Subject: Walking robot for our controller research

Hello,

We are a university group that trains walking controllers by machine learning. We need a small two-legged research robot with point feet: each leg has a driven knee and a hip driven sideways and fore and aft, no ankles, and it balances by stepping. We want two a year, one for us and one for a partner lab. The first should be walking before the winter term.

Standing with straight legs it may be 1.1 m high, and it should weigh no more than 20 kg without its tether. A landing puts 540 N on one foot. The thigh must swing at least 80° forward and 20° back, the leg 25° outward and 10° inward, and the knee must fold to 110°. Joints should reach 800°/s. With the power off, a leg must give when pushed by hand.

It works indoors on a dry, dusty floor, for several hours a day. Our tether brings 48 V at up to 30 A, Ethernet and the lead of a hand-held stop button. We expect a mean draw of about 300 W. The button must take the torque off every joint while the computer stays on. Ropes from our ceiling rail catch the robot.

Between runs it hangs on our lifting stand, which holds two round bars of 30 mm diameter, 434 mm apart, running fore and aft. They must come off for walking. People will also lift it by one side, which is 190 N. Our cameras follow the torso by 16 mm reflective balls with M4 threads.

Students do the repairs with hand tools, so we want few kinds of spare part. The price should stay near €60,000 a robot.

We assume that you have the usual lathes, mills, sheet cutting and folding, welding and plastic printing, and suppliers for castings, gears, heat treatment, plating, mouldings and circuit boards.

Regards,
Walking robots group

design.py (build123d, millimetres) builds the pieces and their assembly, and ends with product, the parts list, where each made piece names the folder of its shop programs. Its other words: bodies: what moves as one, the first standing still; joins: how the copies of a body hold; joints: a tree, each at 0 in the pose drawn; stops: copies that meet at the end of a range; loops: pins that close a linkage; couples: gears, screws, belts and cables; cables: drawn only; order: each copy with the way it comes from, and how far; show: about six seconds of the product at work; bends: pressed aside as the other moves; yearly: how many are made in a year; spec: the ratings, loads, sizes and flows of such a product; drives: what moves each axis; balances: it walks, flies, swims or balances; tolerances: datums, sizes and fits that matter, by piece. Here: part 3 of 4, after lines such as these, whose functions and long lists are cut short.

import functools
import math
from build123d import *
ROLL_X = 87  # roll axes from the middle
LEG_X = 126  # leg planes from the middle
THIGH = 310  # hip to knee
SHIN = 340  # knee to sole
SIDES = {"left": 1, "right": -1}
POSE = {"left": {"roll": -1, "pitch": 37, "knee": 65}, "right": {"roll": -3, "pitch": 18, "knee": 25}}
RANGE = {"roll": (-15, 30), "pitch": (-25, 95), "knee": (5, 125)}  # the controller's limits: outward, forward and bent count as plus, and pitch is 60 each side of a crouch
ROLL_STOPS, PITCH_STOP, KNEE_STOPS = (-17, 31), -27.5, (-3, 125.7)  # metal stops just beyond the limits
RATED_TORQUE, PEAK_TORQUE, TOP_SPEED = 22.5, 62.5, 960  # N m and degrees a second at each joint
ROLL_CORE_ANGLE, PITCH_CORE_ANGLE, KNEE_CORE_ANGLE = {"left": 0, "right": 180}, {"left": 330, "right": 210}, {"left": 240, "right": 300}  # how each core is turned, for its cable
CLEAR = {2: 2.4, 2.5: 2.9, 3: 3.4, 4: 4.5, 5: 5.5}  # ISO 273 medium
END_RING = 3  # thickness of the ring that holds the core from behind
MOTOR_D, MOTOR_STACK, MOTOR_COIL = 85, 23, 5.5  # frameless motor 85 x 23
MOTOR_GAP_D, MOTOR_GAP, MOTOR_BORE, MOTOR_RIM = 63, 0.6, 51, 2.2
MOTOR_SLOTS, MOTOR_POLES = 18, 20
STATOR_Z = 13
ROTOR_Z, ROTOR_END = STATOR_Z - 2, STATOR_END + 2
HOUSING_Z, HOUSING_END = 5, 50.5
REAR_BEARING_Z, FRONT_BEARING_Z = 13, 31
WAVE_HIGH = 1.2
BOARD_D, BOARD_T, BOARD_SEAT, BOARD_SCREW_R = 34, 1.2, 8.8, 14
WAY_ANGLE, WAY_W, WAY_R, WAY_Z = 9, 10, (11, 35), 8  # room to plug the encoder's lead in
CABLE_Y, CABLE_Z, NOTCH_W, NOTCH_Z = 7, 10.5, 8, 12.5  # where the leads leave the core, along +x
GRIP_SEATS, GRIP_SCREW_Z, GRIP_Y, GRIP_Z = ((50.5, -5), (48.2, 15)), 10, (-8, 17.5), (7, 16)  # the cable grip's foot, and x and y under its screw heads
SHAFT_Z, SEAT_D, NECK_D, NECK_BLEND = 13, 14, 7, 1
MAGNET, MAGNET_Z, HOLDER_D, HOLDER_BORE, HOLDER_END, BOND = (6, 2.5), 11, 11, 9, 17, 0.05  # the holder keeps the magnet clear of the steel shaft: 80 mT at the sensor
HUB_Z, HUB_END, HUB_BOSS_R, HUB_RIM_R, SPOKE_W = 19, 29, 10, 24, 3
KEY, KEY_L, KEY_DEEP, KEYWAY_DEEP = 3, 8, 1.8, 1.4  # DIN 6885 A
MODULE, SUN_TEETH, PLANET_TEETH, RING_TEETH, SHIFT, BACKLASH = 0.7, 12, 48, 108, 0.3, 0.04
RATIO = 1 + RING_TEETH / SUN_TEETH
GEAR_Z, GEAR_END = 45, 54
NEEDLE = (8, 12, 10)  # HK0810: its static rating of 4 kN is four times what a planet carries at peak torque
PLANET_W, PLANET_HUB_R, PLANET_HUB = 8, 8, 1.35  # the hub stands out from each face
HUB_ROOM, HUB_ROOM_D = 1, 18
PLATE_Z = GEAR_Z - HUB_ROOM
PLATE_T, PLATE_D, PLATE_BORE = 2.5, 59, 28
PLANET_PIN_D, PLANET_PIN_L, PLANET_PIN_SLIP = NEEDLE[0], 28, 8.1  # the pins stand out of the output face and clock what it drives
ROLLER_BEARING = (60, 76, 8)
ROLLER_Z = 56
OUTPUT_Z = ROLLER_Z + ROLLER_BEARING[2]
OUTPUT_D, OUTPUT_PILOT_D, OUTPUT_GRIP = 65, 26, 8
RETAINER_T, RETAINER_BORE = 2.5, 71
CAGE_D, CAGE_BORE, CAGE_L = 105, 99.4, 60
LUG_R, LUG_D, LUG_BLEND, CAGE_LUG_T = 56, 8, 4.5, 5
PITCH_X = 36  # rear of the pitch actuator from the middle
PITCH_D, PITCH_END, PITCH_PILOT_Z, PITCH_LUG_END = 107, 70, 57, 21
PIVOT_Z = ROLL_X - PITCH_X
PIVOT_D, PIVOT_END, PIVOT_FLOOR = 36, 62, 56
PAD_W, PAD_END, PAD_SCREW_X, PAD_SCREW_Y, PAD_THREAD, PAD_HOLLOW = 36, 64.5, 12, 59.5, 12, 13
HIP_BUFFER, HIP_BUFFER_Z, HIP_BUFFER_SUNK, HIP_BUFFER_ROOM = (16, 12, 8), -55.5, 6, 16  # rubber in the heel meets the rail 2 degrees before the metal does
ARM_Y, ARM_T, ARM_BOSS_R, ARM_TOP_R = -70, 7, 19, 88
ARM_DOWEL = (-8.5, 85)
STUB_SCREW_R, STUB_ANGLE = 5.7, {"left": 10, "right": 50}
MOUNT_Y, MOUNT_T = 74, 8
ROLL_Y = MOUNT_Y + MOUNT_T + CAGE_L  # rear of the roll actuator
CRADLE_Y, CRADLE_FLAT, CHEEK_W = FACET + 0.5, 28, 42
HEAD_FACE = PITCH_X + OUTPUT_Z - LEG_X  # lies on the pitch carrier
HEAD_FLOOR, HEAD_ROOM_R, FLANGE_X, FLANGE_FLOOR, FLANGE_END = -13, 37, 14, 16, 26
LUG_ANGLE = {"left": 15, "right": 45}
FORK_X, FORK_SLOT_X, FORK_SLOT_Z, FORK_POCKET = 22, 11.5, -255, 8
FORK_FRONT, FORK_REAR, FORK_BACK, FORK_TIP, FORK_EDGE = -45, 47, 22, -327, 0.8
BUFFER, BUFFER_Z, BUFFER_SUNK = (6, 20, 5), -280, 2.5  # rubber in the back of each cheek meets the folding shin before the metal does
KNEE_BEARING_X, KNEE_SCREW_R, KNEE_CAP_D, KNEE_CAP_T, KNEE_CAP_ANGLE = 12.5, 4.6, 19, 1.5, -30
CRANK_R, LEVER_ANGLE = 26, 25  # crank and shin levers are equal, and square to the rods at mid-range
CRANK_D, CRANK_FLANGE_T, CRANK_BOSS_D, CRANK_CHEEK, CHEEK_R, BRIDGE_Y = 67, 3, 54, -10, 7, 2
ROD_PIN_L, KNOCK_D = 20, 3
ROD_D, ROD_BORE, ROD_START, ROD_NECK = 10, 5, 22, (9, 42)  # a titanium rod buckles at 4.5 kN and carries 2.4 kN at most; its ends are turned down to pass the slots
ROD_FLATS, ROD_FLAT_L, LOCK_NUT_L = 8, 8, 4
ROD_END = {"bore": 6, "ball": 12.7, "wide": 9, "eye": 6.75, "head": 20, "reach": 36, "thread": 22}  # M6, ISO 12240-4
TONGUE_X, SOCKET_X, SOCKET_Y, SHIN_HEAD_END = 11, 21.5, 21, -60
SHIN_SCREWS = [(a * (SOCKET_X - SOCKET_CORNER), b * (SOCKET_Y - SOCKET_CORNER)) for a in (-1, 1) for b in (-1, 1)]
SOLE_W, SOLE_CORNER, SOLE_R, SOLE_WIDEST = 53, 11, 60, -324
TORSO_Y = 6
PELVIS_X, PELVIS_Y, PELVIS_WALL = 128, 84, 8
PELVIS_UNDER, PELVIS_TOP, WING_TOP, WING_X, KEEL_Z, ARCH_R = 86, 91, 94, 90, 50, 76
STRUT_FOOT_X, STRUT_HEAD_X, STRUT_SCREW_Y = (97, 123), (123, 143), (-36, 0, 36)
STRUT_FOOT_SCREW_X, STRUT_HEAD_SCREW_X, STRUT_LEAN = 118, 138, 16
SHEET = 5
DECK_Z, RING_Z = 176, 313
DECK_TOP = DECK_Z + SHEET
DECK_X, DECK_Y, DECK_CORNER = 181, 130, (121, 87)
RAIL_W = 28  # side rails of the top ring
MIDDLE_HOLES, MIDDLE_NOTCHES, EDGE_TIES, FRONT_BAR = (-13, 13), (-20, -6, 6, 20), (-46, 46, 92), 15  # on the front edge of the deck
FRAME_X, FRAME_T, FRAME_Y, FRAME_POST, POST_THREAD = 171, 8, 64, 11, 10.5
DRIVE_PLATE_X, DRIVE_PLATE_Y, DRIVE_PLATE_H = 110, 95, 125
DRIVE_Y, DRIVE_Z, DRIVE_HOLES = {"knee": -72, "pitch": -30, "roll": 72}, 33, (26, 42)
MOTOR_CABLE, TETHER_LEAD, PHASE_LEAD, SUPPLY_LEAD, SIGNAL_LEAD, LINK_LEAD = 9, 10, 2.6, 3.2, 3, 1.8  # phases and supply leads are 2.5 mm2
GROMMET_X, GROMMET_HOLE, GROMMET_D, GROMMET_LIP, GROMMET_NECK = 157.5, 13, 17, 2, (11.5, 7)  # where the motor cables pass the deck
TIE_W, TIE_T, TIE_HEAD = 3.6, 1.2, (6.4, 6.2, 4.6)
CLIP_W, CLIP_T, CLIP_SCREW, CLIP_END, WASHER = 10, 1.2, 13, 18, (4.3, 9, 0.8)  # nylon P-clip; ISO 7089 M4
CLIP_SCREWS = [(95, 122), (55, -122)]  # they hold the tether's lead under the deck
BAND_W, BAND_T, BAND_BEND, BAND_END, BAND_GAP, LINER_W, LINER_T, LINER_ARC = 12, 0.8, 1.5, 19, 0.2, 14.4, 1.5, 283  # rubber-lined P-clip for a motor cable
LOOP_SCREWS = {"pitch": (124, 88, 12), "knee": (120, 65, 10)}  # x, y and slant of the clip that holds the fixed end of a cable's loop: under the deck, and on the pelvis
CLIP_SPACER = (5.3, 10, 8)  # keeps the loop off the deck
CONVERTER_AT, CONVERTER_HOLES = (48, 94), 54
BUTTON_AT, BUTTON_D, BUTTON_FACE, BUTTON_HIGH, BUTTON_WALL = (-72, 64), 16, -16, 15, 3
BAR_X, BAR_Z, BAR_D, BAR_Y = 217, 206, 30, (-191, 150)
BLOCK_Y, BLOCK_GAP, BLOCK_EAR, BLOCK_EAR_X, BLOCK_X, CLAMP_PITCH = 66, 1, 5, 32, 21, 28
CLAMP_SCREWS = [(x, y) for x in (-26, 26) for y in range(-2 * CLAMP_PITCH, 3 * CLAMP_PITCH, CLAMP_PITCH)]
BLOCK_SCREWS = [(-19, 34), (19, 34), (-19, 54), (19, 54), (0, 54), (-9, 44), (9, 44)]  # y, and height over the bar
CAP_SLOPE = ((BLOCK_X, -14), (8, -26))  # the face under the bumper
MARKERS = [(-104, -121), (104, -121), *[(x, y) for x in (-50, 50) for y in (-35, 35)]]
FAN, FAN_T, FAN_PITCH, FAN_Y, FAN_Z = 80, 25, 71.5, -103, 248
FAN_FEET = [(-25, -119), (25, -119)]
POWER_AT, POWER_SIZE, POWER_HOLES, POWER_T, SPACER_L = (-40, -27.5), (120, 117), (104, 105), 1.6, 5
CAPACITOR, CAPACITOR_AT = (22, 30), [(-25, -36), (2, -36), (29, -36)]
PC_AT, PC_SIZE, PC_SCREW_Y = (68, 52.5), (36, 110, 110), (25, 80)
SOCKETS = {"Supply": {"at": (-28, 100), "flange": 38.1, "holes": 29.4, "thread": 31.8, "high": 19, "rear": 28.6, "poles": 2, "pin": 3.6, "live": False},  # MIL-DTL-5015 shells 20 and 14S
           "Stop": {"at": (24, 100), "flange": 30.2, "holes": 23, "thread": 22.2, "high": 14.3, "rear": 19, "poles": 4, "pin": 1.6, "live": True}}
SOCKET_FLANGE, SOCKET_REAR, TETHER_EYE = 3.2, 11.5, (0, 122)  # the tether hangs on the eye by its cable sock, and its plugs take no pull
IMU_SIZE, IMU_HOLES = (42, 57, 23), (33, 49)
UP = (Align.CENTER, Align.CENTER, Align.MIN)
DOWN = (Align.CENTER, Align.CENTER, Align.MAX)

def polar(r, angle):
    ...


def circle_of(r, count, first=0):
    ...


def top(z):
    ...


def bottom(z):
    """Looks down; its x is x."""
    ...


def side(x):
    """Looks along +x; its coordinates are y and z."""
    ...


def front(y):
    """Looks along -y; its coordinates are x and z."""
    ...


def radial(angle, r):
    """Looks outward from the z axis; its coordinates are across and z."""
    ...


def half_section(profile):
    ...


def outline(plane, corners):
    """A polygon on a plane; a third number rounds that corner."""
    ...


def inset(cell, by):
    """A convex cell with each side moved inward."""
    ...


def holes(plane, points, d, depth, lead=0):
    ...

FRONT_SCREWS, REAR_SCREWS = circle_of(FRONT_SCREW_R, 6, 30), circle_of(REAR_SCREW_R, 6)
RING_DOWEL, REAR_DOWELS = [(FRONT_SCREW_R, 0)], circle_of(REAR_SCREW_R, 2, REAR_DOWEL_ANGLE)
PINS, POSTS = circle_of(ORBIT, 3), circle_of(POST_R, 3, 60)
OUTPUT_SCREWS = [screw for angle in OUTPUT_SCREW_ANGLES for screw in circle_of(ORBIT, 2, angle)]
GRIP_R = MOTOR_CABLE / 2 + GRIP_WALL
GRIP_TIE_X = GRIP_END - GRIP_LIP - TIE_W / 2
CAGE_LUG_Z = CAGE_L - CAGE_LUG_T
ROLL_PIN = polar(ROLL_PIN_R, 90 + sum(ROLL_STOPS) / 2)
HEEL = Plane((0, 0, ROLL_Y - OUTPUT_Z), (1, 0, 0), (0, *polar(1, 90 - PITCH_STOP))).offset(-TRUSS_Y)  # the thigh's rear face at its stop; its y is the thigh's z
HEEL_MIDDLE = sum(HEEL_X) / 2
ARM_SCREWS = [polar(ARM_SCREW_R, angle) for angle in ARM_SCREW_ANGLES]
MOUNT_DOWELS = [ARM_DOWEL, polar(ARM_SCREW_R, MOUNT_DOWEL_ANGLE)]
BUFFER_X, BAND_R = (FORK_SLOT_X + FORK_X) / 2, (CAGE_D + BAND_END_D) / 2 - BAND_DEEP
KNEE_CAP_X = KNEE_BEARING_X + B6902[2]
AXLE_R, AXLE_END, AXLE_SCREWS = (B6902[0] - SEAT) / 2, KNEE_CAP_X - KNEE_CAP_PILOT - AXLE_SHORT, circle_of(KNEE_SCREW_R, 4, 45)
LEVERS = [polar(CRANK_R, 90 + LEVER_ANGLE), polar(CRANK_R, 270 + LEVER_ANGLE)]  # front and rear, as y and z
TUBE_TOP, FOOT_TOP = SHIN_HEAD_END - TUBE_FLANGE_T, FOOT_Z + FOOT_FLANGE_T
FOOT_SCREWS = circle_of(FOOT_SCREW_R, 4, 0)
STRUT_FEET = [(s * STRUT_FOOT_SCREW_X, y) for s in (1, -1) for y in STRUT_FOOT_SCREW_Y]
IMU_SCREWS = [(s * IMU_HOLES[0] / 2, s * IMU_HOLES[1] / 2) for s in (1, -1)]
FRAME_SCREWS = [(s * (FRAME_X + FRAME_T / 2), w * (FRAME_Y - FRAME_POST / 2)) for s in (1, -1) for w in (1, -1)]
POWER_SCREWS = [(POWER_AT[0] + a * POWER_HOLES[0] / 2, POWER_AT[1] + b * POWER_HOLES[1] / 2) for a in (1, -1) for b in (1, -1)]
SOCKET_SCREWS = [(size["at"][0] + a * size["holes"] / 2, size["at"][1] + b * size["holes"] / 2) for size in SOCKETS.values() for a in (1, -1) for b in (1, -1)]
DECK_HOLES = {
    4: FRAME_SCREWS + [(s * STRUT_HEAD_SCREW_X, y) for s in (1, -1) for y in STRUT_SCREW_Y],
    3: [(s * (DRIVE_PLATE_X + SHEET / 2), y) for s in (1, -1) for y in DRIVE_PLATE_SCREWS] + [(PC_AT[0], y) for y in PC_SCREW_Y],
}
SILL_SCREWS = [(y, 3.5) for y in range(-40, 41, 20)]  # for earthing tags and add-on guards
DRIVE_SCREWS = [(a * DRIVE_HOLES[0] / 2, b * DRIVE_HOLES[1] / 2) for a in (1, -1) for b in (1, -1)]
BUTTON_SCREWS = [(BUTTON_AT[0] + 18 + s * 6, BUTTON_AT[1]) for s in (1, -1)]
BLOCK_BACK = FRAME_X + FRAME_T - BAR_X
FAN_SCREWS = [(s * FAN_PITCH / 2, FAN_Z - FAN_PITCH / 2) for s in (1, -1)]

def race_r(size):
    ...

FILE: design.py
def make_inner_ring(size):
    bore, _, width = size
    r = race_r(size)
    with BuildPart() as ring:  # the row of balls is one ridge on this ring
        revolve(half_section([(bore / 2, 0, 0.3), (r, 0), (r, width / 2 - 0.8), (r + 0.8, width / 2), (r, width / 2 + 0.8), (r, width), (bore / 2, width, 0.3)]), Axis.Z)
    return ring.part


def make_outer_ring(size):
    _, outside, width = size
    r = race_r(size) + 0.05
    with BuildPart() as ring:
        revolve(half_section([(r, 0, 0.2), (outside / 2, 0, 0.3), (outside / 2, width, 0.3), (r, width, 0.2), (r, width / 2 + 0.8), (r + 0.8, width / 2), (r, width / 2 - 0.8)]), Axis.Z)
    return ring.part


ROLLER_PITCH_R, ROLLER_V = sum(ROLLER_BEARING[:2]) / 4, 2


def make_roller_outer_ring():
    p, width = ROLLER_PITCH_R + 0.25, ROLLER_BEARING[2]
    with BuildPart() as ring:
        revolve(half_section([(p, 0), (ROLLER_BEARING[1] / 2, 0, 0.4), (ROLLER_BEARING[1] / 2, width, 0.4), (p, width), (p, width / 2 + ROLLER_V), (p + ROLLER_V, width / 2), (p, width / 2 - ROLLER_V)]), Axis.Z)
    return ring.part


def make_roller_inner_ring():
    p, width = ROLLER_PITCH_R, ROLLER_BEARING[2]
    with BuildPart() as ring:  # the row of crossed rollers is one ridge on this ring
        revolve(half_section([(ROLLER_BEARING[0] / 2, 0, 0.4), (p - 0.25, 0), (p - 0.25, width / 2 - ROLLER_V), (p, width / 2 - ROLLER_V), (p + ROLLER_V, width / 2), (p, width / 2 + ROLLER_V),
                              (p - 0.25, width / 2 + ROLLER_V), (p - 0.25, width), (ROLLER_BEARING[0] / 2, width, 0.4)]), Axis.Z)
    return ring.part


def make_needle_cup():
    bore, outside, width = NEEDLE
    with BuildPart() as cup:
        revolve(half_section([(bore / 2 + 0.3, 0), (outside / 2, 0, 0.3), (outside / 2, width, 0.3), (bore / 2 + 0.3, width), (bore / 2 + 0.3, width - 0.5), (outside / 2 - 0.5, width - 0.5), (outside / 2 - 0.5, 0.5), (bore / 2 + 0.3, 0.5)]), Axis.Z)
    return cup.part

def make_needles():
    middle = NEEDLE[0] / 2 + 0.75
    with BuildPart() as needles:
        with Locations((0, 0, NEEDLE[2] / 2)):
            Cylinder(middle + 0.38, NEEDLE[2] - 1.2)
            Cylinder(middle - 0.3, NEEDLE[2], mode=Mode.SUBTRACT)
            with PolarLocations(middle, 15):
                Cylinder(0.74, NEEDLE[2] - 2.2)
    return needles.part


def make_wave_washer():
    """Drawn at its working height; it is 2 mm high when free."""
    wave = (WAVE_HIGH - 0.3) / 2
    rims = [Edge.make_spline([(*polar(r, a), wave + wave * math.cos(math.radians(3 * a))) for a in range(0, 360, 10)], periodic=True) for r in (8.6, 10.3)]
    with BuildPart() as washer:
        extrude(Face.make_surface_from_curves(*rims), amount=0.3, dir=(0, 0, 1))
    return washer.part


def make_key():
    with BuildPart() as key:
        with BuildSketch():
            SlotOverall(KEY_L, KEY, rotation=90)
        extrude(amount=KEY)
    return key.part


def make_stator():
    with BuildPart() as stack:
        Cylinder(MOTOR_D / 2, MOTOR_STACK, align=UP)
        Cylinder(MOTOR_GAP_D / 2, MOTOR_STACK, align=UP, mode=Mode.SUBTRACT)
        with PolarLocations(MOTOR_GAP_D / 2, MOTOR_SLOTS):
            Box(2.4, 1.2, MOTOR_STACK, align=UP, mode=Mode.SUBTRACT)  # slot mouths between the teeth
    return stack.part


def make_windings():
    outer, inner = MOTOR_D / 2 - MOTOR_RIM, MOTOR_GAP_D / 2 + 1.3
    with BuildPart() as windings:
        for z, end in ((0, -MOTOR_COIL), (MOTOR_STACK, MOTOR_STACK + MOTOR_COIL)):
            revolve(half_section([(inner, z), (outer, z), (outer, end, 1.6), (inner, end, 1.6)]), Axis.Z)
            with Locations((0, 0, end)), PolarLocations((outer + inner) / 2, MOTOR_SLOTS):
                Box(outer - inner + 2, 1, MOTOR_COIL * 1.5, mode=Mode.SUBTRACT)  # between the coils
    return windings.part


def make_rotor():
    outer = MOTOR_GAP_D / 2 - MOTOR_GAP
    with BuildPart() as rotor:
        Cylinder(outer, ROTOR_END - ROTOR_Z, align=UP)
        Cylinder(MOTOR_BORE / 2, ROTOR_END - ROTOR_Z, align=UP, mode=Mode.SUBTRACT)
        with PolarLocations(outer, MOTOR_POLES):
            Box(6, 0.5, ROTOR_END - ROTOR_Z, align=UP, mode=Mode.SUBTRACT)  # between the magnets
    return rotor.part


def make_rod_end_body():
    d, head, eye, reach = (ROD_END[k] for k in ("bore", "head", "eye", "reach"))
    root = -(ROD_END["ball"] + head) / 4
    with BuildPart() as body:
        Cylinder(head / 2, eye, rotation=(90, 0, 0))
        fillet(body.edges().filter_by(GeomType.CIRCLE), 1)
        revolve(half_section([(0, root), (0.54 * d, root), (0.54 * d, -head / 2 - 1), (d / 2, ROD_END["thread"] - reach), (d / 2, -reach, 0.7), (0, -reach)]), Axis.Z)
        Sphere(ROD_END["ball"] / 2 + 0.03, mode=Mode.SUBTRACT)
    return body.part


def make_rod_end_ball():
    with BuildPart() as ball:
        Sphere(ROD_END["ball"] / 2)
        Box(ROD_END["head"], ROD_END["wide"], ROD_END["head"], mode=Mode.INTERSECT)
        Cylinder(ROD_END["bore"] / 2, ROD_END["head"], rotation=(90, 0, 0), mode=Mode.SUBTRACT)
    return ball.part


def make_drive_base():
    """The drive's heat spreader lies on z = 0; y is up."""
    with BuildPart() as base:
        Box(DRIVE_HOLES[0] + 7, DRIVE_HOLES[1] + 7, 5, align=UP)
        holes(top(5), DRIVE_SCREWS, 3, 5)
    return base.part


def make_drive_boards():
    with BuildPart() as boards:
        with Locations((0, 0, 5)):
            Box(18, 30, 11, align=UP)
        for z, size in ((7, (32, 44)), (10.5, (32, 44)), (14.5, (35, 55))):
            with Locations((0, size[1] / 2 - 26, z)):
                Box(*size, 1.5, align=UP)
        with Locations((0, 0, 8.5)), GridLocations(28, 3, 2, 12):  # the pins between the boards
            Box(1, 1, 6, align=UP)
    return boards.part


def make_drive_terminals():
    with BuildPart() as terminals:
        for at, size in (((-12, 4), (7, 22, 8)), ((11, 4), (9, 22, 7)), ((0, -20), (28, 8, 9)), ((0, 23), (26, 7, 6))):
            with Locations((*at, 16)):
                Box(*size, align=UP)
    return terminals.part


def make_converter():
    with BuildPart() as converter:
        Box(74, CONVERTER_HOLES + 8, 5, align=UP)
        Box(74, 40, 20, align=UP)
        with Locations((0, 0, 20)), GridLocations(1, 6, 1, 6):
            Box(74, 3, 5, align=DOWN, mode=Mode.SUBTRACT)
        holes(top(5), [(0, s * CONVERTER_HOLES / 2) for s in (1, -1)], 3, 5)
    return converter.part


def make_computer():
    with BuildPart() as computer:
        Box(*PC_SIZE, align=UP)
        fillet(computer.edges().filter_by(Axis.X), 6)
        with Locations((0, -PC_SIZE[1] / 2, PC_SIZE[2] / 2)), Locations(*[(0, 0, 6 * k) for k in range(-6, 7)]):  # air inlet, facing the fan
            Box(24, 4, 3, mode=Mode.SUBTRACT)
        with Locations(*[(0, PC_SIZE[1] / 2, z) for z in (22, 44, 66, 88)]):  # power, USB and two Ethernet sockets
            Box(14, 4, 14, mode=Mode.SUBTRACT)
        holes(bottom(0), [(0, y - PC_AT[1]) for y in PC_SCREW_Y], 3, 8)
    return computer.part


def make_imu():
    with BuildPart() as imu:
        Box(*IMU_SIZE, align=UP)
        fillet(imu.edges().filter_by(Axis.Z), 2)
        chamfer(imu.edges().group_by(Axis.Z)[-1], 1)
        with Locations(top(4)), GridLocations(IMU_SIZE[0], IMU_SIZE[1], 2, 2):
            Box(17, 16, IMU_SIZE[2], align=UP, mode=Mode.SUBTRACT)
        holes(top(4), IMU_SCREWS, CLEAR[3], 4)
        with Locations(radial(90, IMU_SIZE[1] / 2)), Locations((0, 13)):
            Cylinder(5, 8, align=UP)
    return imu.part


def make_flange_socket(size):
    """Its flange lies on z = 0; the plug's ring is screwed on to the shell, and a key sets its way."""
    r, mouth = size["thread"] / 2, SOCKET_FLANGE + size["high"]
    with BuildPart() as socket:
        with BuildSketch():
            RectangleRounded(size["flange"], size["flange"], 3)
            with GridLocations(size["holes"], size["holes"], 2, 2):
                Circle(1.5, mode=Mode.SUBTRACT)
        extrude(amount=SOCKET_FLANGE)
        revolve(half_section([(0, -SOCKET_REAR), (size["rear"] / 2, -SOCKET_REAR, 0.5), (size["rear"] / 2, 0), (r, 0), (r, mouth, 0.8), (r - 2.5, mouth), (r - 2.5, SOCKET_FLANGE), (0, SOCKET_FLANGE)]), Axis.Z)
        with Locations((0, r - 2.5, SOCKET_FLANGE)):
            Box(1.6, 2, size["high"] - 1, align=UP)
        if size["live"]:  # live contacts are sockets, sunk in the insert
            Cylinder(r - 5, mouth - 4, align=UP)
        with Locations(top(SOCKET_FLANGE)), PolarLocations(r / 3, size["poles"]):
            Cylinder(size["pin"] / 2, size["high"] - 4, align=UP, mode=Mode.SUBTRACT if size["live"] else Mode.ADD)
    return socket.part


def make_eye_bolt():
    """Its collar lies on z = 0."""
    with BuildPart() as bolt:
        revolve(half_section([(0, -10), (2.5, -10, 0.6), (2.5, 0), (6.5, 0), (6.5, 2), (4, 4.5), (0, 4.5)]), Axis.Z)
        with Locations((0, 0, 14)):
            Torus(10.5, 2.5, rotation=(0, 90, 0))
    return bolt.part


def make_button_body():
    """Its head lies on z = 0."""
    r = BUTTON_D / 2
    with BuildPart() as body:
        revolve(half_section([(0, -26), (r - 1, -26), (r - 1, -15), (r, -15), (r, 0), (r + 1, 0), (r + 1, 2, 0.8), (r - 1.9, 2), (r - 1.9, -3.1), (0, -3.1)]), Axis.Z)
        with Locations(top(-26)), GridLocations(6, 1, 2, 1):
            Box(0.5, 2.8, 7, align=DOWN)  # solder tags
    return body.part


def make_button_cap():
    with BuildPart() as cap:
        revolve(half_section([(0, -0.5), (BUTTON_D / 2 - 2, -0.5), (BUTTON_D / 2 - 2, 2.3, 0.25), (0, 2.3)]), Axis.Z)
    return cap.part


def make_button_nut():
    with BuildPart() as nut:
        with BuildSketch():
            RegularPolygon(BUTTON_D / 2 + 1, 6, major_radius=False)
            Circle(BUTTON_D / 2, mode=Mode.SUBTRACT)
        extrude(amount=3)
    return nut.part


def make_fan_frame():
    duct, hub, arm = 76.4, 35, 3
    with BuildPart() as frame:
        with BuildSketch(Plane.XY, top(FAN_T - 4)):
            RectangleRounded(FAN, FAN, 3.6)
        extrude(amount=4)
        Cylinder(FAN / 2 - 0.2, FAN_T, align=UP)
        Cylinder(duct / 2, FAN_T, align=UP, mode=Mode.SUBTRACT)
        Cylinder(hub / 2, arm, align=UP)
        with PolarLocations((duct + hub) / 4, 4):
            Box((duct - hub) / 2 + 2, 4, arm, align=UP)
        with GridLocations(FAN_PITCH, FAN_PITCH, 2, 2):
            Cylinder(2.15, FAN_T, align=UP, mode=Mode.SUBTRACT)
    return frame.part


def make_fan_rotor():
    hub, tip, low, high = 35, 37.1, 3.4, FAN_T - 0.5
    with BuildPart() as blade:
        for r, lean in ((hub / 2 - 0.6, 48), (tip + 2, 28)):
            half = (high - low - 0.8) / math.sin(math.radians(lean)) * 0.47
            with BuildSketch(Plane((r, 0, (low + high) / 2), (0, *polar(1, lean)), (1, 0, 0))):
                with BuildLine():
                    ThreePointArc((-half, 0), (0, half * 0.14 + 1), (half, 0))
                    ThreePointArc((half, 0), (0, half * 0.14), (-half, 0))
                make_face()
        loft()
        with Locations(top(low)):
            Cylinder(tip, high - low, align=UP, mode=Mode.INTERSECT)
    with BuildPart() as rotor:
        with Locations(top(low)):
            Cylinder(hub / 2, high - low, align=UP)
        fillet(rotor.edges().group_by(Axis.Z)[-1], 1.4)
        for k in range(7):
            add(blade.part.rotate(Axis.Z, 360 / 7 * k))
    return rotor.part


def make_marker():
    with BuildPart() as marker:
        Cylinder(6, 3, align=UP)
        with Locations((0, 0, 9)):
            Sphere(8)
        holes(bottom(0), [(0, 0)], 4, 7)
    return marker.part


def make_grommet():
    """Split, so that it goes round a cable that has its plugs on. The deck's underside is z = 0; the tapered lip is pushed through from above."""
    bore, waist, rim, neck, lip = MOTOR_CABLE / 2, GROMMET_HOLE / 2, GROMMET_D / 2, GROMMET_NECK[0] / 2, SHEET + GROMMET_LIP
    with BuildPart() as grommet:
        revolve(half_section([(bore, -GROMMET_LIP, 0.5), (waist - 0.5, -GROMMET_LIP), (waist + 0.8, 0), (waist, 0), (waist, SHEET), (rim, SHEET), (rim, lip, 1), (neck, lip),
                              (neck, lip + GROMMET_NECK[1]), (bore, lip + GROMMET_NECK[1], 0.5)]), Axis.Z)
        Box(GROMMET_D, 0.3, 4 * SHEET, align=(Align.MIN, Align.CENTER, Align.CENTER), mode=Mode.SUBTRACT)
    return grommet.part


def make_cable_tie():
    """Drawn tight round the neck of a split grommet, it shuts the slit and clamps the cable."""
    length, width, height = TIE_HEAD
    with BuildPart() as tie:
        Cylinder(GROMMET_NECK[0] / 2 + TIE_T, TIE_W)
        Cylinder(GROMMET_NECK[0] / 2, TIE_W, mode=Mode.SUBTRACT)
        with Locations(((GROMMET_NECK[0] + height) / 2, 0, 0)):
            Box(height, length, width)
    return tie.part


def make_grip_tie():
    """Drawn tight round the trough of a cable grip and the cable in it, which runs along z."""
    length, width, height = TIE_HEAD
    with BuildPart() as tie:
        with BuildSketch():
            for more, mode in ((TIE_T, Mode.ADD), (0, Mode.SUBTRACT)):
                with BuildLine():
                    CenterArc((0, 0), GRIP_R + more, 0, 180)
                    ThreePointArc((-GRIP_R - more, 0), (0, -MOTOR_CABLE / 2 - more), (GRIP_R + more, 0))
                make_face(mode=mode)
        extrude(amount=TIE_W / 2, both=True)
        with Locations((0, -(MOTOR_CABLE + height) / 2, 0)):
            Box(length, height, width)
    return tie.part


def make_edge_tie():
    """Holds a pair of leads on the front bar of the deck; the bar runs along x, with its front lower edge on the origin."""
    length, width, height = TIE_HEAD
    held = [(0, 0), (FRONT_BAR, 0), (FRONT_BAR, SHEET), (2 * LINK_LEAD + 1, SHEET + LINK_LEAD), (0, SHEET + LINK_LEAD)]
    with BuildPart() as tie:
        extrude(outline(side(0), [(*corner, TIE_T) for corner in inset(held, -TIE_T)]), TIE_W / 2, both=True)
        extrude(outline(side(0), held), TIE_W, both=True, mode=Mode.SUBTRACT)
        with Locations((0, length / 2 - TIE_T, SHEET + LINK_LEAD)):
            Box(width, length, height, align=UP)
    return tie.part


def make_fan_plug():
    """Both halves, latched together"""
    with BuildPart() as plug:
        Box(20, 8, 6)
        with Locations((2, 0, 3)):
            Box(10, 3, 2, align=UP)
    return plug.part


def make_p_clip():
    """Its lower leg lies on z = 0; the cable runs along y. The closed band is drawn as one body"""
    middle = TETHER_LEAD / 2 + CLIP_T
    with BuildPart() as clip:
        with BuildSketch(Plane.XZ):
            with Locations((0, middle)):
                Circle(middle)
            Rectangle(CLIP_END, 2 * CLIP_T, align=Align.MIN)
            with Locations((0, middle)):
                Circle(TETHER_LEAD / 2, mode=Mode.SUBTRACT)
        extrude(amount=CLIP_W / 2, both=True)
        fillet(clip.edges().filter_by(Axis.Z).group_by(Axis.X)[-1], 4)
        holes(top(2 * CLIP_T), [(CLIP_SCREW, 0)], 4.4, 2 * CLIP_T)
    return clip.part


LINED_HIGH, LINED_LEGS = MOTOR_CABLE / 2 + LINER_T + BAND_T, 2 * BAND_T + BAND_GAP  # the cable's axis and the screw's seat


def make_clip_band():
    """Its lower leg lies on z = 0; the cable runs along y."""
    loop, bend, upper = LINED_HIGH - BAND_T / 2, BAND_BEND + BAND_T / 2, LINED_LEGS - BAND_T / 2
    fall = math.degrees(math.asin((LINED_HIGH - upper - bend) / (loop + bend)))
    knee = polar(loop + bend, fall)[0]
    with BuildPart() as band:
        with BuildLine(Plane.XZ) as path:
            Line((BAND_END, BAND_T / 2), (0, BAND_T / 2))
            CenterArc((0, LINED_HIGH), loop, -90, -270 - fall)
            CenterArc((knee, upper + bend), bend, 180 - fall, 90 + fall)
            Line((knee, upper), (BAND_END, upper))
        with BuildSketch(side(BAND_END)):
            Rectangle(BAND_W, BAND_T, align=(Align.CENTER, Align.MIN))
        sweep(path=path.line)
        fillet(band.edges().filter_by(Axis.Z).group_by(Axis.X)[-1], 0.4 * BAND_W)
        holes(top(LINED_LEGS), [(CLIP_SCREW, 0)], 5.3, LINED_LEGS)
    return band.part


def make_clip_liner():
    with BuildPart() as liner:
        with BuildSketch(Plane.YZ):  # a channel that grips the band's edges
            Rectangle(LINER_W, BAND_T + LINER_T, align=(Align.CENTER, Align.MIN))
            Rectangle(LINER_W, BAND_T, align=(Align.CENTER, Align.MAX))
            Rectangle(BAND_W - 4, 2 * BAND_T, mode=Mode.SUBTRACT)
            with Locations((0, BAND_T / 2)):
                Rectangle(BAND_W + 0.1, BAND_T + 0.1, mode=Mode.SUBTRACT)
        revolve(axis=Axis((0, 0, LINED_HIGH), (0, 1, 0)), revolution_arc=LINER_ARC)
        split(bisect_by=Plane.XY)  # the screw presses its lips flat
    return liner.part


def make_grip_tape():
    """Wound round a side rail of the top ring, which lies along y."""
    with BuildPart() as tape:
        for k in range(5):
            with BuildSketch(front(-40 + 16 * k)):
                RectangleRounded(RAIL_W + 6 + k % 2, SHEET + 8 + k % 2, 5)
                Rectangle(RAIL_W, SHEET, mode=Mode.SUBTRACT)
            extrude(amount=-16)
    return tape.part


def make_rope_knot():
    """Three turns of rope drawn tight."""
    with BuildPart() as knot:
        for at, turn, r in (((-6, 0, 1), (0, 75, 10), 9), ((5, 0, -2), (15, 100, 0), 11), ((0, 1, -8), (80, 20, 0), 8)):
            with Locations(Location(at, turn)):
                Torus(r, 4.5)
    return knot.part


# ---- Where the copies lie, and how they get there
PLACES, BODIES, JOINS, JOINTS, LOOPS, COUPLES, DRIVES, GROUPS, ORDER = {}, {"torso": []}, [], [], [], [], [], [], []
STOPS, BENDS = [], []
X, Y, Z = Vector(1, 0, 0), Vector(0, 1, 0), Vector(0, 0, 1)
OVER = Rot(180, 0, 0)


def frame(origin, x, z):
    return Location(Plane(origin, x, z))


def point(place, *xyz):
    return [round(v, 3) for v in (place * Pos(*xyz)).position]


def way(place, direction=Z):
    return [round(v, 5) for v in (place * Pos(direction)).position - place.position]


def put(piece, body, *places):
    """Lists copies of a piece on a body, and gives their names."""
    known = PLACES.setdefault(piece, [])
    names = [f"{piece}-{len(known) + k + 1}" for k in range(len(places))]
    known += places
    BODIES.setdefault(body, []).extend(names)
    return names


def fit(copies, place, direction, travel):
    return {"put": copies, "from": way(place, direction), "travel": travel}


def join(first, second, how):
    JOINS.append([first[0], second[0], how])


def group(name, steps):
    GROUPS.append({"group": name, "steps": steps})
    return [f"@{name}"]


def hinge(name, on, moves, place, direction=Z, **more):
    JOINTS.append({"name": name, "type": "hinge", "on": on, "moves": moves, "at": point(place, 0, 0, 0), "axis": way(place, direction), **more})


def stop(name, axis, angle, first, second):
    STOPS.append({"joint": f"{name} {axis}", "at": round(angle - POSE[name][axis], 1), "between": first + second})


SCREWS = {}


def screws(d, length, body, seat, points, locked=True):
    """Cap screws whose heads bear on the xy plane of the seat."""
    name = f"Screw M{d}x{length}" + ", thread lock" * locked
    SCREWS[name] = (d, length)
    return fit(put(name, body, *[seat * Pos(*p) for p in points]), seat, Z, length + 1)


def screws_beside(d, length, body, seat, points):
    """Screws round a tube: each comes in from its side."""
    step = screws(d, length, body, seat, points)
    return [{"put": [name], "path": [way(seat, Z * step["travel"]), way(seat, Vector(p).normalized() * 60)]} for name, p in zip(step["put"], points)]


def flipped(points):
    return [(u, -v) for u, v in points]


def bearing(size, inner_body, outer_body, place):
    return put(f"Bearing {size} inner ring", inner_body, place), put(f"Bearing {size} outer ring", outer_body, place)


def actuator(joint, fixed, output, core, carrier):
    """One actuator without its cage; core and carrier share their origin and z axis. Gives the steps that build it."""
    bears = next(j for j in JOINTS if j["moves"] == output)
    turned = math.degrees(math.atan2(*reversed(way(core.inverse() * carrier, X)[:2])))
    rotor, shaft_at = f"{joint} rotor", core * Rot(0, 0, 180 / SUN_TEETH + RATIO * turned)
    shaft, hub = put("Sun shaft", rotor, shaft_at), put("Rotor hub", rotor, shaft_at)
    key = put("Key", rotor, shaft_at * Location(radial(0, SEAT_D / 2 - KEY_DEEP)) * Pos(0, (HUB_Z + HUB_END) / 2))
    magnets, magnet = put("Motor rotor", rotor, shaft_at * Pos(0, 0, ROTOR_Z)), put("Encoder magnet", rotor, shaft_at * Pos(0, 0, MAGNET_Z))
    holder = put("Magnet holder", rotor, shaft_at)
    rear, ahead = (bearing(6801, rotor, fixed, core * Pos(0, 0, z)) for z in (REAR_BEARING_Z, FRONT_BEARING_Z))
    spindle = group(rotor, [{"put": shaft}, fit(key, shaft_at, X, 5), fit(hub, core, -Z, 30), fit(magnets, core, Z, 50), fit(sum(rear, []), core, -Z, 10), fit(sum(ahead, []), core, Z, 25),
                            fit(holder, core, -Z, 8), fit(magnet, core, -Z, 8)])
    for pair in ((hub, shaft), (rear[0], shaft), (ahead[0], shaft)):
        join(*pair, "press")

    flange = put("Carrier", output, carrier)
    pins = put("Planet pin", output, *[carrier * Pos(*p, PLATE_Z - PLATE_T) for p in PINS])
    gear_steps = [{"put": flange}, fit(pins, core, Z, PLANET_PIN_L)]
    axis = Z * round(Vector(way(core)).dot(Vector(bears["axis"])))
    hinge(rotor, fixed, rotor, core, axis)
    ring = put("Ring gear", fixed, core)
    for k, p in enumerate(PINS):
        body = f"{joint} planet {k + 1}"
        at = carrier * Pos(*p, (GEAR_Z + GEAR_END - PLANET_W) / 2) * Rot(0, 0, -RING_TEETH / PLANET_TEETH * turned)
        planet, cup, needles = put("Planet gear", body, at), *(put(f"Needle bearing {part}", on, at * Pos(0, 0, -HUB_ROOM)) for part, on in (("cup", body), ("needles", output)))
        gear_steps.append(fit(group(body, [{"put": planet}, fit(cup + needles, core, Z, 12)]), core, -Z, 15))
        join(cup, planet, "press")
        join(pins[k:], flange, "press")
        hinge(body, output, body, at, axis)
        COUPLES.append({"follows": body, "drive": bears["name"], "ratio": -RING_TEETH / PLANET_TEETH, "between": planet + ring, "planet": True})
    COUPLES.append({"follows": rotor, "drive": bears["name"], "ratio": RATIO, "between": shaft + planet, "planet": True})
    plate = put("Carrier plate", output, carrier * Pos(0, 0, PLATE_Z) * OVER)
    sunk = put("Countersunk screw M3x10, thread lock", output, *[carrier * Pos(*p, PLATE_Z - PLATE_T) * OVER for p in POSTS])
    gears = group(f"{joint} carrier", gear_steps + [fit(plate, core, -Z, 8), fit(sunk, core, -Z, 11)])

    housing = put("Motor housing", fixed, core)
    stator, windings = (put(piece, fixed, core * Pos(0, 0, STATOR_Z)) for piece in ("Motor stator", "Motor windings"))
    cover = put("Rear cover", fixed, core)
    washer = put("Wave washer", fixed, core * Pos(0, 0, REAR_BEARING_Z - WAVE_HIGH))
    board_at = core * Rot(0, 0, WAY_ANGLE) * Pos(0, 0, BOARD_SEAT - BOARD_T)
    cap = put("Pitch end cap" if "pitch" in joint else "End cap", fixed, core * Pos(0, 0, END_RING))
    rear_dowels = put("Dowel 3x10", fixed, *[core * Pos(*p) for p in REAR_DOWELS])
    dowel = put("Dowel 3x10", fixed, core * Pos(*RING_DOWEL[0], HOUSING_END - 4))
    inner, outer = put("Crossed roller inner ring", output, core * Pos(0, 0, ROLLER_Z)), put("Crossed roller outer ring", fixed, core * Pos(0, 0, ROLLER_Z))
    for pair in ((magnets, hub), (holder, shaft), (magnet, holder), (stator, housing), (ahead[1], housing), (rear_dowels, housing), (rear_dowels[1:], housing)):
        join(*pair, "glue")
    join(dowel, housing, "press")
    DRIVES.append({"joint": joint, "by": stator + magnets, "rated": RATED_TORQUE, "peak": PEAK_TORQUE, "speed": TOP_SPEED, "brake": False})
    CORES[joint] = (fixed, core)
    return [{"put": housing}, fit(dowel, core, Z, 6), fit(rear_dowels, core, -Z, 7), fit(stator + windings, core, -Z, 45), fit(spindle, core, -Z, 60), fit(washer, core, -Z, 12), fit(cover, core, -Z, 20),
            fit(put("Encoder board", fixed, board_at), core, -Z, 10), screws(2, 5, fixed, board_at * OVER, circle_of(BOARD_SCREW_R, 2, 90)), fit(cap, core, -Z, 5),
            fit(ring, core, Z, 12), fit(gears, core, Z, 16), fit(put("Bearing housing", fixed, core), core, Z, 22), fit(inner + outer, core, Z, 18),
            fit(put("Bearing retainer", fixed, core * Pos(0, 0, OUTPUT_Z)), core, Z, 10), screws(3, 25, fixed, core * Pos(0, 0, OUTPUT_Z + RETAINER_T), FRONT_SCREWS)]


def gripped(joint):
    """Once the leads are drawn out through the window, the grip is screwed over them and the sleeve is tied into it."""
    fixed, core = CORES[joint]
    grip, tie = put("Cable grip", fixed, core), put("Grip tie", fixed, core * Location(side(GRIP_TIE_X)) * Pos(CABLE_Y, CABLE_Z))
    join(tie, grip, "tie")
    return [fit(grip, core, X, 20), *[screws(2, 8, fixed, core * Location(side(x)), [(y, GRIP_SCREW_Z)]) for x, y in GRIP_SEATS], {"put": tie, "in_place": "tied"}]


def caged(joint, fixed, output, core, carrier):
    return actuator(joint, fixed, output, core, carrier) + [fit(put("Actuator cage", fixed, core), core, -Z, CAGE_L + 2), screws(3, 12, fixed, core * OVER, REAR_SCREWS)]


def limb(name):
    s, pose = SIDES[name], POSE[name]
    hip = Pos(s * ROLL_X, 0, 0) * Rot(0, -s * pose["roll"], 0)
    upper = hip * Pos(s * (LEG_X - ROLL_X), 0, 0) * Rot(-pose["pitch"], 0, 0)
    return hip, upper, upper * Pos(0, 0, -THIGH) * Rot(pose["knee"], 0, 0)


CORES = {}
HIP_Z = SOLE_R - point(limb("right")[2], 0, 0, SOLE_R - SHIN)[2]
HIPS = Pos(0, 0, HIP_Z)
TORSO = HIPS * Pos(0, TORSO_Y, 0)
ON_DECK, UNDER_DECK = TORSO * Pos(0, 0, DECK_TOP), TORSO * Pos(0, 0, DECK_Z) * OVER
FAN_AT = TORSO * frame((0, FAN_Y, FAN_Z), X, -Y)
POWER_BOARD = ON_DECK * Pos(*POWER_AT, SPACER_L)
DRIVE_AT = {f"{name} {axis}": ON_DECK * frame((s * (DRIVE_PLATE_X + SHEET), y, DRIVE_Z), Y * s, X * s) for name, s in SIDES.items() for axis, y in DRIVE_Y.items()}
SOCKET_AT = {kind: ON_DECK * Pos(*size["at"]) for kind, size in SOCKETS.items()}
CLIPS = [TORSO * frame((x, y - math.copysign(CLIP_SCREW, y), DECK_Z), (0, y, 0), -Z) for x, y in CLIP_SCREWS]
LOOP_CLIPS = {f"{name} {axis}": TORSO * frame((s * x, y, z), (*polar(-up, 90 + s * slant), 0), Z * up) * Pos(-CLIP_SCREW, 0)
              for name, s in SIDES.items() for (axis, (x, y, slant)), z, up in zip(LOOP_SCREWS.items(), (DECK_Z - CLIP_SPACER[2], WING_TOP), (-1, 1))}
CONVERTER = ON_DECK * frame((-DRIVE_PLATE_X - SHEET, *CONVERTER_AT), -Y, -X)
HOLDER = ON_DECK * frame((DRIVE_PLATE_X, *BUTTON_AT), Y, -X)
BUTTON = HOLDER * frame((BUTTON_FACE, 0, BUTTON_HIGH), Y, -X)


def lined_clips(axis, length):
    return [step for name in SIDES for clip in [LOOP_CLIPS[f"{name} {axis}"]]
            for step in (fit(put("Lined clip band", "torso", clip) + put("Lined clip liner", "torso", clip), clip, Z, 10), screws(5, length, "torso", clip * Pos(0, 0, LINED_LEGS), [(CLIP_SCREW, 0)]))]


def upper_body():
    """The deck and all that it carries."""
    body = "torso"
    steps = [{"put": put("Deck", body, TORSO * Pos(0, 0, DECK_Z))},
             fit(put("Strut", body, TORSO, TORSO * Rot(0, 0, 180)), TORSO, -Z, 10),
             screws(4, 14, body, ON_DECK, [(s * STRUT_HEAD_SCREW_X, y) for s in (1, -1) for y in STRUT_SCREW_Y])]
    for name, s in SIDES.items():
        plate_at = ON_DECK * frame((s * (DRIVE_PLATE_X + SHEET / 2) - SHEET / 2, 0, 0), Y, X)
        build = [{"put": put("Drive plate", body, plate_at)}]
        if name == "right":
            build += [fit(put("Converter", body, CONVERTER), CONVERTER, Z, 30), screws(3, 10, body, CONVERTER * Pos(0, 0, -SHEET) * OVER, circle_of(CONVERTER_HOLES / 2, 2, 90))]
        for axis in DRIVE_Y:
            at = DRIVE_AT[f"{name} {axis}"]
            unit = [put(piece, body, at)[0] for piece in ("Servo drive base", "Servo drive boards", "Servo drive terminals")]
            build += [fit(unit, at, Z, 30), screws(3, 10, body, at * Pos(0, 0, -SHEET) * OVER, DRIVE_SCREWS)]
        if name == "left":
            build += [fit(put("Button holder", body, HOLDER), HOLDER, Z, 10), screws(3, 8, body, HOLDER * Pos(0, 0, 3), [(u - BUTTON_AT[0], 0) for u, _ in BUTTON_SCREWS]),
                      fit(put("Power button body", body, BUTTON) + put("Power button cap", "button", BUTTON), BUTTON, Z, 35),
                      fit(put("Power button nut", body, BUTTON * Pos(0, 0, -BUTTON_WALL) * OVER), BUTTON, -Z, 45)]
            JOINTS.append({"name": "button", "type": "slide", "on": body, "moves": "button", "at": point(BUTTON, 0, 0, 2), "axis": way(BUTTON, -Z), "range": [0, 2.5]})
        steps.append(fit(group(f"{name} drives", build), TORSO, Z, 20))
    steps += [fit(put("Fan stand", body, TORSO), TORSO, Z, 10), screws(3, 8, body, ON_DECK * Pos(0, 0, 4), FAN_FEET)]
    fan, blades = put("Fan frame", body, FAN_AT), put("Fan rotor", "fan rotor", FAN_AT)
    hinge("fan", body, "fan rotor", FAN_AT)
    DRIVES.append({"joint": "fan", "by": fan + blades, "rated": 0.003, "peak": 0.006, "speed": 18000})
    steps += [fit(fan + blades, FAN_AT, Z, 30), *[fit(put("Nut M4", body, TORSO * frame((x, FAN_Y - 4, z), Z, -Y)), TORSO, X * math.copysign(1, x), 20) for x, z in FAN_SCREWS],
              screws(4, 12, body, TORSO * frame((0, FAN_Y + 4, 0), X, Y), flipped(FAN_SCREWS))]
    steps += [fit(put("Computer", body, ON_DECK * Pos(*PC_AT)), TORSO, Z, 130), screws(3, 12, body, UNDER_DECK, flipped(DECK_HOLES[3]))]
    board = put("Power board", body, POWER_BOARD)
    cans = put("Bus capacitor", body, *[POWER_BOARD * Pos(*p, POWER_T) for p in CAPACITOR_AT])
    for k in range(len(cans)):
        join(cans[k:], board, "solder")
    steps += [fit(put("Spacer", body, *[ON_DECK * Pos(*p) for p in POWER_SCREWS]), TORSO, Z, 10), fit(group("power", [{"put": board}, fit(cans, TORSO, Z, 10)]), TORSO, Z, 130),
              screws(3, 12, body, ON_DECK * Pos(0, 0, SPACER_L + POWER_T), POWER_SCREWS),
              fit(put("Tether eye, thread lock", body, ON_DECK * Pos(*TETHER_EYE)), TORSO, Z, 12),
              *[fit(put(f"{kind} socket", body, at), at, Z, 15) for kind, at in SOCKET_AT.items()], screws(2.5, 8, body, ON_DECK * Pos(0, 0, SOCKET_FLANGE), SOCKET_SCREWS)]
    steps += [fit(put("P-clip", body, *CLIPS), TORSO, -Z, 10), fit(put("Washer M4", body, *[clip * Pos(CLIP_SCREW, 0, 2 * CLIP_T) for clip in CLIPS]), TORSO, -Z, 15),
              screws(4, 8, body, UNDER_DECK * Pos(0, 0, 2 * CLIP_T + WASHER[2]), flipped(CLIP_SCREWS))]
    halves = (TORSO, TORSO * Rot(0, 0, 180))
    steps += [fit(put("Side frame", body, *[half * frame((FRAME_X, 0, DECK_TOP), Y, X) for half in halves]), TORSO, Z, 10), screws(4, 14, body, UNDER_DECK, FRAME_SCREWS),
              *[screws(3, 8, body, half * frame((FRAME_X + FRAME_T, 0, DECK_TOP), Y, X), SILL_SCREWS) for half in halves]]
    ring = put("Top ring", body, TORSO * Pos(0, 0, RING_Z))
    tapes = put("Grip tape", body, *[half * Pos(DECK_X - RAIL_W / 2, 0, RING_Z + SHEET / 2) for half in halves])
    for k in range(2):
        join(tapes[k:], ring, "glue")
    crown = group("top ring", [{"put": ring}, fit(put("Tracking ball", body, *[TORSO * Pos(*p, RING_Z + SHEET) for p in MARKERS]), TORSO, Z, 10),
                               screws(4, 10, body, TORSO * Pos(0, 0, RING_Z) * OVER, flipped(MARKERS), locked=False), {"put": tapes, "in_place": "wound"}])
    steps += [fit(crown, TORSO, Z, 10), screws(4, 14, body, TORSO * Pos(0, 0, RING_Z + SHEET), FRAME_SCREWS)]
    return group("upper body", steps)


def carrying_bar(s):
    body, at = "torso", TORSO * Pos(s * BAR_X, 0, BAR_Z) * Rot(0, 0, 90 - 90 * s)
    collar = put("Bar clamp", body, at)
    bar = put("Carry bar", body, TORSO * frame((s * BAR_X, BAR_Y[1], BAR_Z), X, -Y))
    high, low = (Vector(u, 0, v) for u, v in CAP_SLOPE)
    slope = at * frame((high + low) / 2, high - low, Y.cross(high - low))
    bumper = put("Bumper", body, slope)
    join(bumper, collar, "glue")
    join(bar, collar, "clamp")
    clamp = group(f"bar {len(PLACES['Bumper'])}", [{"put": collar}, fit(bar, TORSO, -Y, BAR_Y[1] + BLOCK_Y + 5), fit(put("Nut M4", body, *[at * Pos(*p, -BLOCK_EAR) * OVER for p in CLAMP_SCREWS]), at, -Z, 30),
                                                   screws(4, 14, body, at * Pos(0, 0, BLOCK_EAR), CLAMP_SCREWS, locked=False), fit(bumper, slope, Z, 10)])
    return [fit(clamp, at, X, 10), screws(4, 16, body, at * Location(side(BLOCK_BACK + 8)), BLOCK_SCREWS)]

def hip_steps(name):
    """Roll actuator, pitch actuator and front arm, built aside and lifted into the pelvis."""
    s, hip, upper = SIDES[name], *(HIPS * place for place in limb(name)[:2])
    torso, body = "torso", f"{name} hip"
    core = HIPS * frame((s * ROLL_X, ROLL_Y, 0), X, -Y) * Rot(0, 0, ROLL_CORE_ANGLE[name])
    carrier = hip * frame((0, ROLL_Y, 0), X, -Y)
    hinge(f"{name} roll", torso, body, hip, Y * -s, range=[end - POSE[name]["roll"] for end in RANGE["roll"]])
    steps = caged(f"{name} roll", torso, body, core, carrier)
    mount = put("Roll mount", torso, HIPS * frame((s * ROLL_X, MOUNT_Y + MOUNT_T * (1 + s) / 2, 0), X * s, Y * -s))
    face = carrier * Pos(0, 0, OUTPUT_Z)
    pin, cradle = put("Stop pin", torso, HIPS * frame((s * (ROLL_X + ROLL_PIN[0]), MOUNT_Y + MOUNT_T, ROLL_PIN[1]), X, -Y)), put("Roll cradle", body, face)
    join(pin, mount, "press")
    for angle in ROLL_STOPS:
        stop(name, "roll", angle, cradle, pin)
    heel, truss = face * Location(HEEL) * Pos(s * HEEL_MIDDLE, HIP_BUFFER_Z, -HIP_BUFFER_SUNK), [f"{name.capitalize()} thigh-1"]
    buffer = put("Hip buffer", body, heel)
    join(buffer, cradle, "glue")
    BENDS.append(buffer + truss)
    stop(name, "pitch", PITCH_STOP, truss, cradle)
    steps += [fit(group(f"{name} mount", [{"put": mount}, fit(pin, core, Z, 10)]), core, Z, 20), screws(3, 12, torso, core * Pos(0, 0, CAGE_LUG_Z) * OVER, circle_of(LUG_R, 6)),
              *gripped(f"{name} roll"), fit(cradle, core, Z, 12), screws(5, 16, body, face * Pos(0, 0, OUTPUT_GRIP), OUTPUT_SCREWS), fit(buffer, heel, Z, 10)]

    shell = hip * frame((s * (PITCH_X - ROLL_X), 0, 0), Z * s, X * s)
    core = shell * Rot(0, 0, PITCH_CORE_ANGLE[name])
    hinge(f"{name} pitch", body, f"{name} thigh", upper, -X, range=[end - POSE[name]["pitch"] for end in RANGE["pitch"]])
    unit = actuator(f"{name} pitch", body, f"{name} thigh", core, upper * frame((s * (PITCH_X - LEG_X), 0, 0), Z, X * s))
    housing = put("Pitch housing", body, shell)
    inner, outer = bearing(6803, torso, body, shell * Location(radial(90, PIVOT_FLOOR)) * Pos(0, PIVOT_Z))
    join(outer, housing, "press")
    unit += [fit(group(f"{name} pitch housing", [{"put": housing}, fit(inner + outer, shell, Y, 10)]), core, Z, PITCH_END + 2), fit(put("Pitch ring", body, shell), core, -Z, 10),
             screws(3, 12, body, core * OVER, REAR_SCREWS), screws(3, 10, body, shell * OVER, circle_of(LUG_R, 6)), *gripped(f"{name} pitch")]
    steps.append(fit(group(f"{name} pitch unit", unit), hip, -Y, 20))
    steps.append(screws(5, 20, body, hip * Pos(0, PAD_SCREW_Y, CRADLE_FLAT), circle_of(PAD_SCREW_X, 2)))

    arm_at = HIPS * frame((s * ROLL_X, ARM_Y + ARM_T, 0), X, -Y)
    arm, stub = put(f"{name.capitalize()} front arm", torso, arm_at), put("Roll stub", torso, arm_at * Rot(0, 0, STUB_ANGLE[name]) * OVER)
    pivot = group(f"{name} pivot", [{"put": arm}, fit(stub, arm_at, -Z, 5), screws(3, 12, torso, arm_at * Pos(0, 0, ARM_T), circle_of(STUB_SCREW_R, 4, STUB_ANGLE[name]))])
    steps = [fit(group(f"{name} hip", steps + [fit(pivot, arm_at, Z, 10)]), HIPS, -Z, 60)]
    for w, plate, places in ((-1, arm, [ARM_DOWEL]), (1, mount, MOUNT_DOWELS)):
        wall = TORSO * frame((s * ROLL_X, w * PELVIS_Y, 0), X * -w, Y * w)
        dowels = put("Dowel 3x12", torso, *[wall * Pos(-w * s * u, v, -14) for u, v in places])
        for dowel in dowels:
            join([dowel], plate, "press")
        steps += [fit(dowels, wall, Z, 16), screws(4, 14, torso, wall, [(-w * s * u, v) for u, v in ARM_SCREWS])]
    return steps


def leg_steps(name):
    s, pose, upper, lower = SIDES[name], POSE[name], *(HIPS * place for place in limb(name)[1:])
    body, crank_body, shin = f"{name} thigh", f"{name} crank", f"{name} shin"
    outward = upper * frame((0, 0, 0), Z, X * s)
    truss = put(f"{name.capitalize()} thigh", body, upper)
    turned = upper * Rot(pose["knee"] + LEVER_ANGLE - 90, 0, 0)
    crank_at = turned * frame((0, 0, 0), Y * s, X * s)
    crank, head = put("Knee crank", crank_body, crank_at), put("Shin head", shin, lower)
    hinge(f"{name} knee", body, shin, lower, X, range=[end - pose["knee"] for end in RANGE["knee"]])
    hinge(crank_body, body, crank_body, upper, X)
    for angle in KNEE_STOPS:
        stop(name, "knee", angle, head, truss)
    build = [{"put": truss}]
    cheeks = [lower * Rot(KNEE_CAP_ANGLE, 0, 0) * frame((0, 0, 0), Y, X * v) for v in (1, -1)]
    axle = put("Knee axle", shin, cheeks[0])
    pivot = [fit(axle, cheeks[0], Z, 2 * FORK_X)]
    for cheek, x in zip(cheeks, (BUFFER_X, -BUFFER_X)):
        inner, outer = bearing(6902, shin, body, cheek * Pos(0, 0, KNEE_BEARING_X))
        buffer = put("Knee buffer", body, upper * frame((x, FORK_BACK - BUFFER_SUNK, BUFFER_Z), X, Y))
        join(outer, truss, "press")
        join(buffer, truss, "glue")
        BENDS.append(buffer + head)
        build.append(fit(buffer, upper, Y, 5))
        pivot += [fit(put("Knee spacer", shin, cheek * Pos(0, 0, TONGUE_X)), cheek, Z, 14), fit(inner + outer, cheek, Z, 12),
                  fit(put("Knee cap", shin, cheek * Pos(0, 0, KNEE_CAP_X)), cheek, Z, 6), screws(2.5, 8, shin, cheek * Pos(0, 0, KNEE_CAP_X + KNEE_CAP_T), AXLE_SCREWS)]

    on_crank, on_head = [], []
    for label, v, lever in (("front", -1, LEVERS[0]), ("rear", 1, LEVERS[1])):
        link, eye = f"{name} {label} rod", upper * Pos(0, *polar(CRANK_R, pose["knee"] + LEVER_ANGLE + 180 + 90 * v))
        eyes = [eye * Rot(0, 0, 90), eye * Pos(0, 0, -THIGH) * Rot(0, 180, 90)]
        ends = [put(f"{kind} body, thread lock", link, at) + put(f"{kind} ball", holder, at) for kind, at, holder in zip(("Left-hand rod end", "Rod end"), eyes, (crank_body, shin))]
        rod, nut = put("Knee rod", link, eye * Pos(0, 0, ROD_START - THIGH)), put("Rod lock nut", link, eye * Pos(0, 0, ROD_START - LOCK_NUT_L - THIGH))
        for end in ends:
            join(end, rod, "glue")  # the thread lock, which fills the play of the flanks
        crank_pin, pin = put("Rod pin", crank_body, crank_at * Pos(v * s * CRANK_R, 0, CRANK_CHEEK + ROD_PIN_L) * OVER), put("Rod pin", shin, lower * Pos(-ROD_PIN_L / 2, *lever) * Rot(0, 90, 0))
        join(crank_pin, crank, "press")
        join(pin, head, "press")
        on_crank += [fit(ends[0], upper, -Z, 30), fit(crank_pin, crank_at, -Z, ROD_PIN_L + 2)]
        on_head.append([fit(ends[1], upper, Z, 40), fit(pin, upper, X, ROD_PIN_L + 2), fit(nut, eye, Z, 22), fit(rod, eye, Z, 22)])
        hinge(link, crank_body, link, eye, X)
        LOOPS.append({"between": [link, shin], "at": point(eye, 0, 0, -THIGH), "axis": way(upper, X)})

    # All rod ends are pinned on the bench, with crank or shin head on the anvil; the upper ones swing aside for the crank's screws. The knee actuator goes in with its crank level.
    # The rods are turnbuckles: started one turn on the lower ends, they go up the thigh with the shin head, and are spun by turns through the lattice until they have drawn it up to its axle
    origin = (s * (FLANGE_END + CAGE_L), 0, 0)
    core, carrier = upper * frame(origin, (0, *polar(1, LUG_ANGLE[name] + KNEE_CORE_ANGLE[name])), X * -s), turned * frame(origin, Y * s, X * -s)
    unit = caged(f"{name} knee", body, crank_body, core, carrier)
    unit += [fit(group(crank_body, [{"put": crank}, *on_crank]), core, Z, 12), screws(5, 16, crank_body, carrier * Pos(0, 0, OUTPUT_Z + OUTPUT_GRIP), OUTPUT_SCREWS)]
    steps = [fit(group(body, build), outward, Z, 12), screws(5, 16, body, outward * Pos(0, 0, HEAD_FACE + OUTPUT_GRIP), OUTPUT_SCREWS),
             fit(group(f"{name} knee unit", unit), outward, Z, 45), screws(3, 14, body, core * Pos(0, 0, CAGE_LUG_Z) * OVER, circle_of(LUG_R, 6)), *gripped(f"{name} knee"),
             fit(group(f"{name} shin head", [{"put": head}, *[step for both in zip(*on_head) for step in both]]), upper, -Z, THIGH + 40), *pivot]

    tube, foot, pad = (put(piece, shin, lower) for piece in ("Shin tube", "Foot core", "Foot pad"))
    tape = put(f"{name.capitalize()} foot tape", shin, lower)
    join(pad, foot, "glue")
    join(tape, pad, "glue")
    return steps + [fit(tube, lower, -Z, 10), *screws_beside(4, 14, shin, lower * Pos(0, 0, TUBE_TOP) * OVER, SHIN_SCREWS),
                    fit(group(f"{name} foot", [{"put": foot}, fit(pad, lower, -Z, 45), {"put": tape, "in_place": "wound"}]), lower, -Z, 10), *screws_beside(4, 16, shin, lower * Pos(0, 0, FOOT_TOP), FOOT_SCREWS)]


ORDER += [{"put": put("Pelvis", "torso", TORSO)}, fit(put("IMU", "torso", TORSO * Pos(0, 0, PELVIS_TOP)), TORSO, Z, 10), screws(3, 8, "torso", TORSO * Pos(0, 0, PELVIS_TOP + 4), IMU_SCREWS),
          fit(upper_body(), TORSO, Z, 40), screws(4, 10, "torso", TORSO * Pos(0, 0, PELVIS_UNDER + 4) * OVER, STRUT_FEET)]
ORDER += [step for name in SIDES for step in hip_steps(name)] + [step for name in SIDES for step in leg_steps(name)] + [step for s in SIDES.values() for step in carrying_bar(s)]

# ---- Cables
CABLES = []
BLACK, RED, BLUE, SLEEVE, ROPE = "black rubber", "#b81e1e plastic", "#2050c0 plastic", "black fabric", "#c8281e fabric"


def station(body, place, xyz, heading=None):
    return body, Vector(point(place, *xyz)), heading and Vector(way(place, Vector(heading).normalized()))


def on_torso(*points):
    """Stations by their place from the middle of the hip axes."""
    return [station("torso", HIPS, p[:3], p[3:] or None) for p in points]


def cable(d, finish, *stations):
    """Where a station has no heading, the cable runs from the one before toward the one after."""
    through = []
    for k, (body, at, heading) in enumerate(stations):
        heading = heading or ((at - stations[max(k - 1, 0)][1]).normalized() + (stations[min(k + 1, len(stations) - 1)][1] - at).normalized() if 0 < k < len(stations) - 1 else stations[min(k + 1, len(stations) - 1)][1] - stations[max(k - 1, 0)][1])
        through.append([body, [round(v, 1) for v in at], [round(v, 3) for v in heading.normalized()]])
    CABLES.append({"d": d, "finish": finish, "through": through})


def pair(d, apart, *stations):
    """A red and a black lead side by side."""
    for finish, k in ((RED, 0.5), (BLACK, -0.5)):
        cable(d, finish, *[(body, at + Vector(apart) * k, heading) for body, at, heading in stations])


def terminal(drive, u, v, heading):
    return station("torso", DRIVE_AT[drive], (u, v, 20.5), heading)


def through_clip(clip, width, high, *ends):
    return [station("torso", clip, (0, end * width / 2, high), Y * ends[-1]) for end in ends]


MOTOR_WAYS = {  # from the grommet to the clip, or to the grip of a roll actuator; these lengths lie still
    "right knee": [(-157, -24, 140), (-153, 46, 142), (-156, 104, 129), (-117, 142, 124), (-77, 108, 114)],
    "right pitch": [(-181, 12, 138), (-200, 56, 145), (-171, 85, 157)],
    "right roll": [(-172, 91, 130), (-186, 140, 100), (-190, 169, 54), (-187, 147, 3)],
    "left knee": [(180, -44, 140), (238, -17, 141), (289, 27, 114), (278, 98, 63), (203, 140, 73), (116, 152, 118), (75, 110, 114)],
    "left pitch": [(174, 16, 139), (228, 69, 117), (251, 134, 88), (220, 165, 117), (187, 125, 155)],
    "left roll": [(184, 64, 140), (248, 55, 151), (302, 46, 139), (321, 52, 88), (291, 84, 46), (251, 122, 32), (205, 132, 21)],
}
MOTOR_LOOPS = {  # from the clip to the grip: free loops that take the whole range of the hip by bending, behind and under all that the knee actuators sweep
    "right knee": [(-161, 91, 85), (-200, 101, 49), (-250, 115, 10), (-285, 126, -42), (-254, 122, -89), (-206, 94, -65)],
    "right pitch": [(-59, 66, 163), (-28, 59, 103)],
    "left knee": [(189, 110, 69), (201, 148, 1), (198, 110, -72), (196, 22, -99), (195, -51, -118), (201, -85, -84)],
    "left pitch": [(58, 61, 166), (30, 54, 106)],
}
FAN_OUT = ((-9, PHASE_LEAD), (-4, PHASE_LEAD), (1, PHASE_LEAD), (9, SIGNAL_LEAD))  # along a drive's lower terminals: the phases' plug, and the encoder's
TIE_Z = DECK_TOP + GROMMET_LIP + TIE_HEAD[1] / 2
SLEEVE_END = TIE_Z + 9
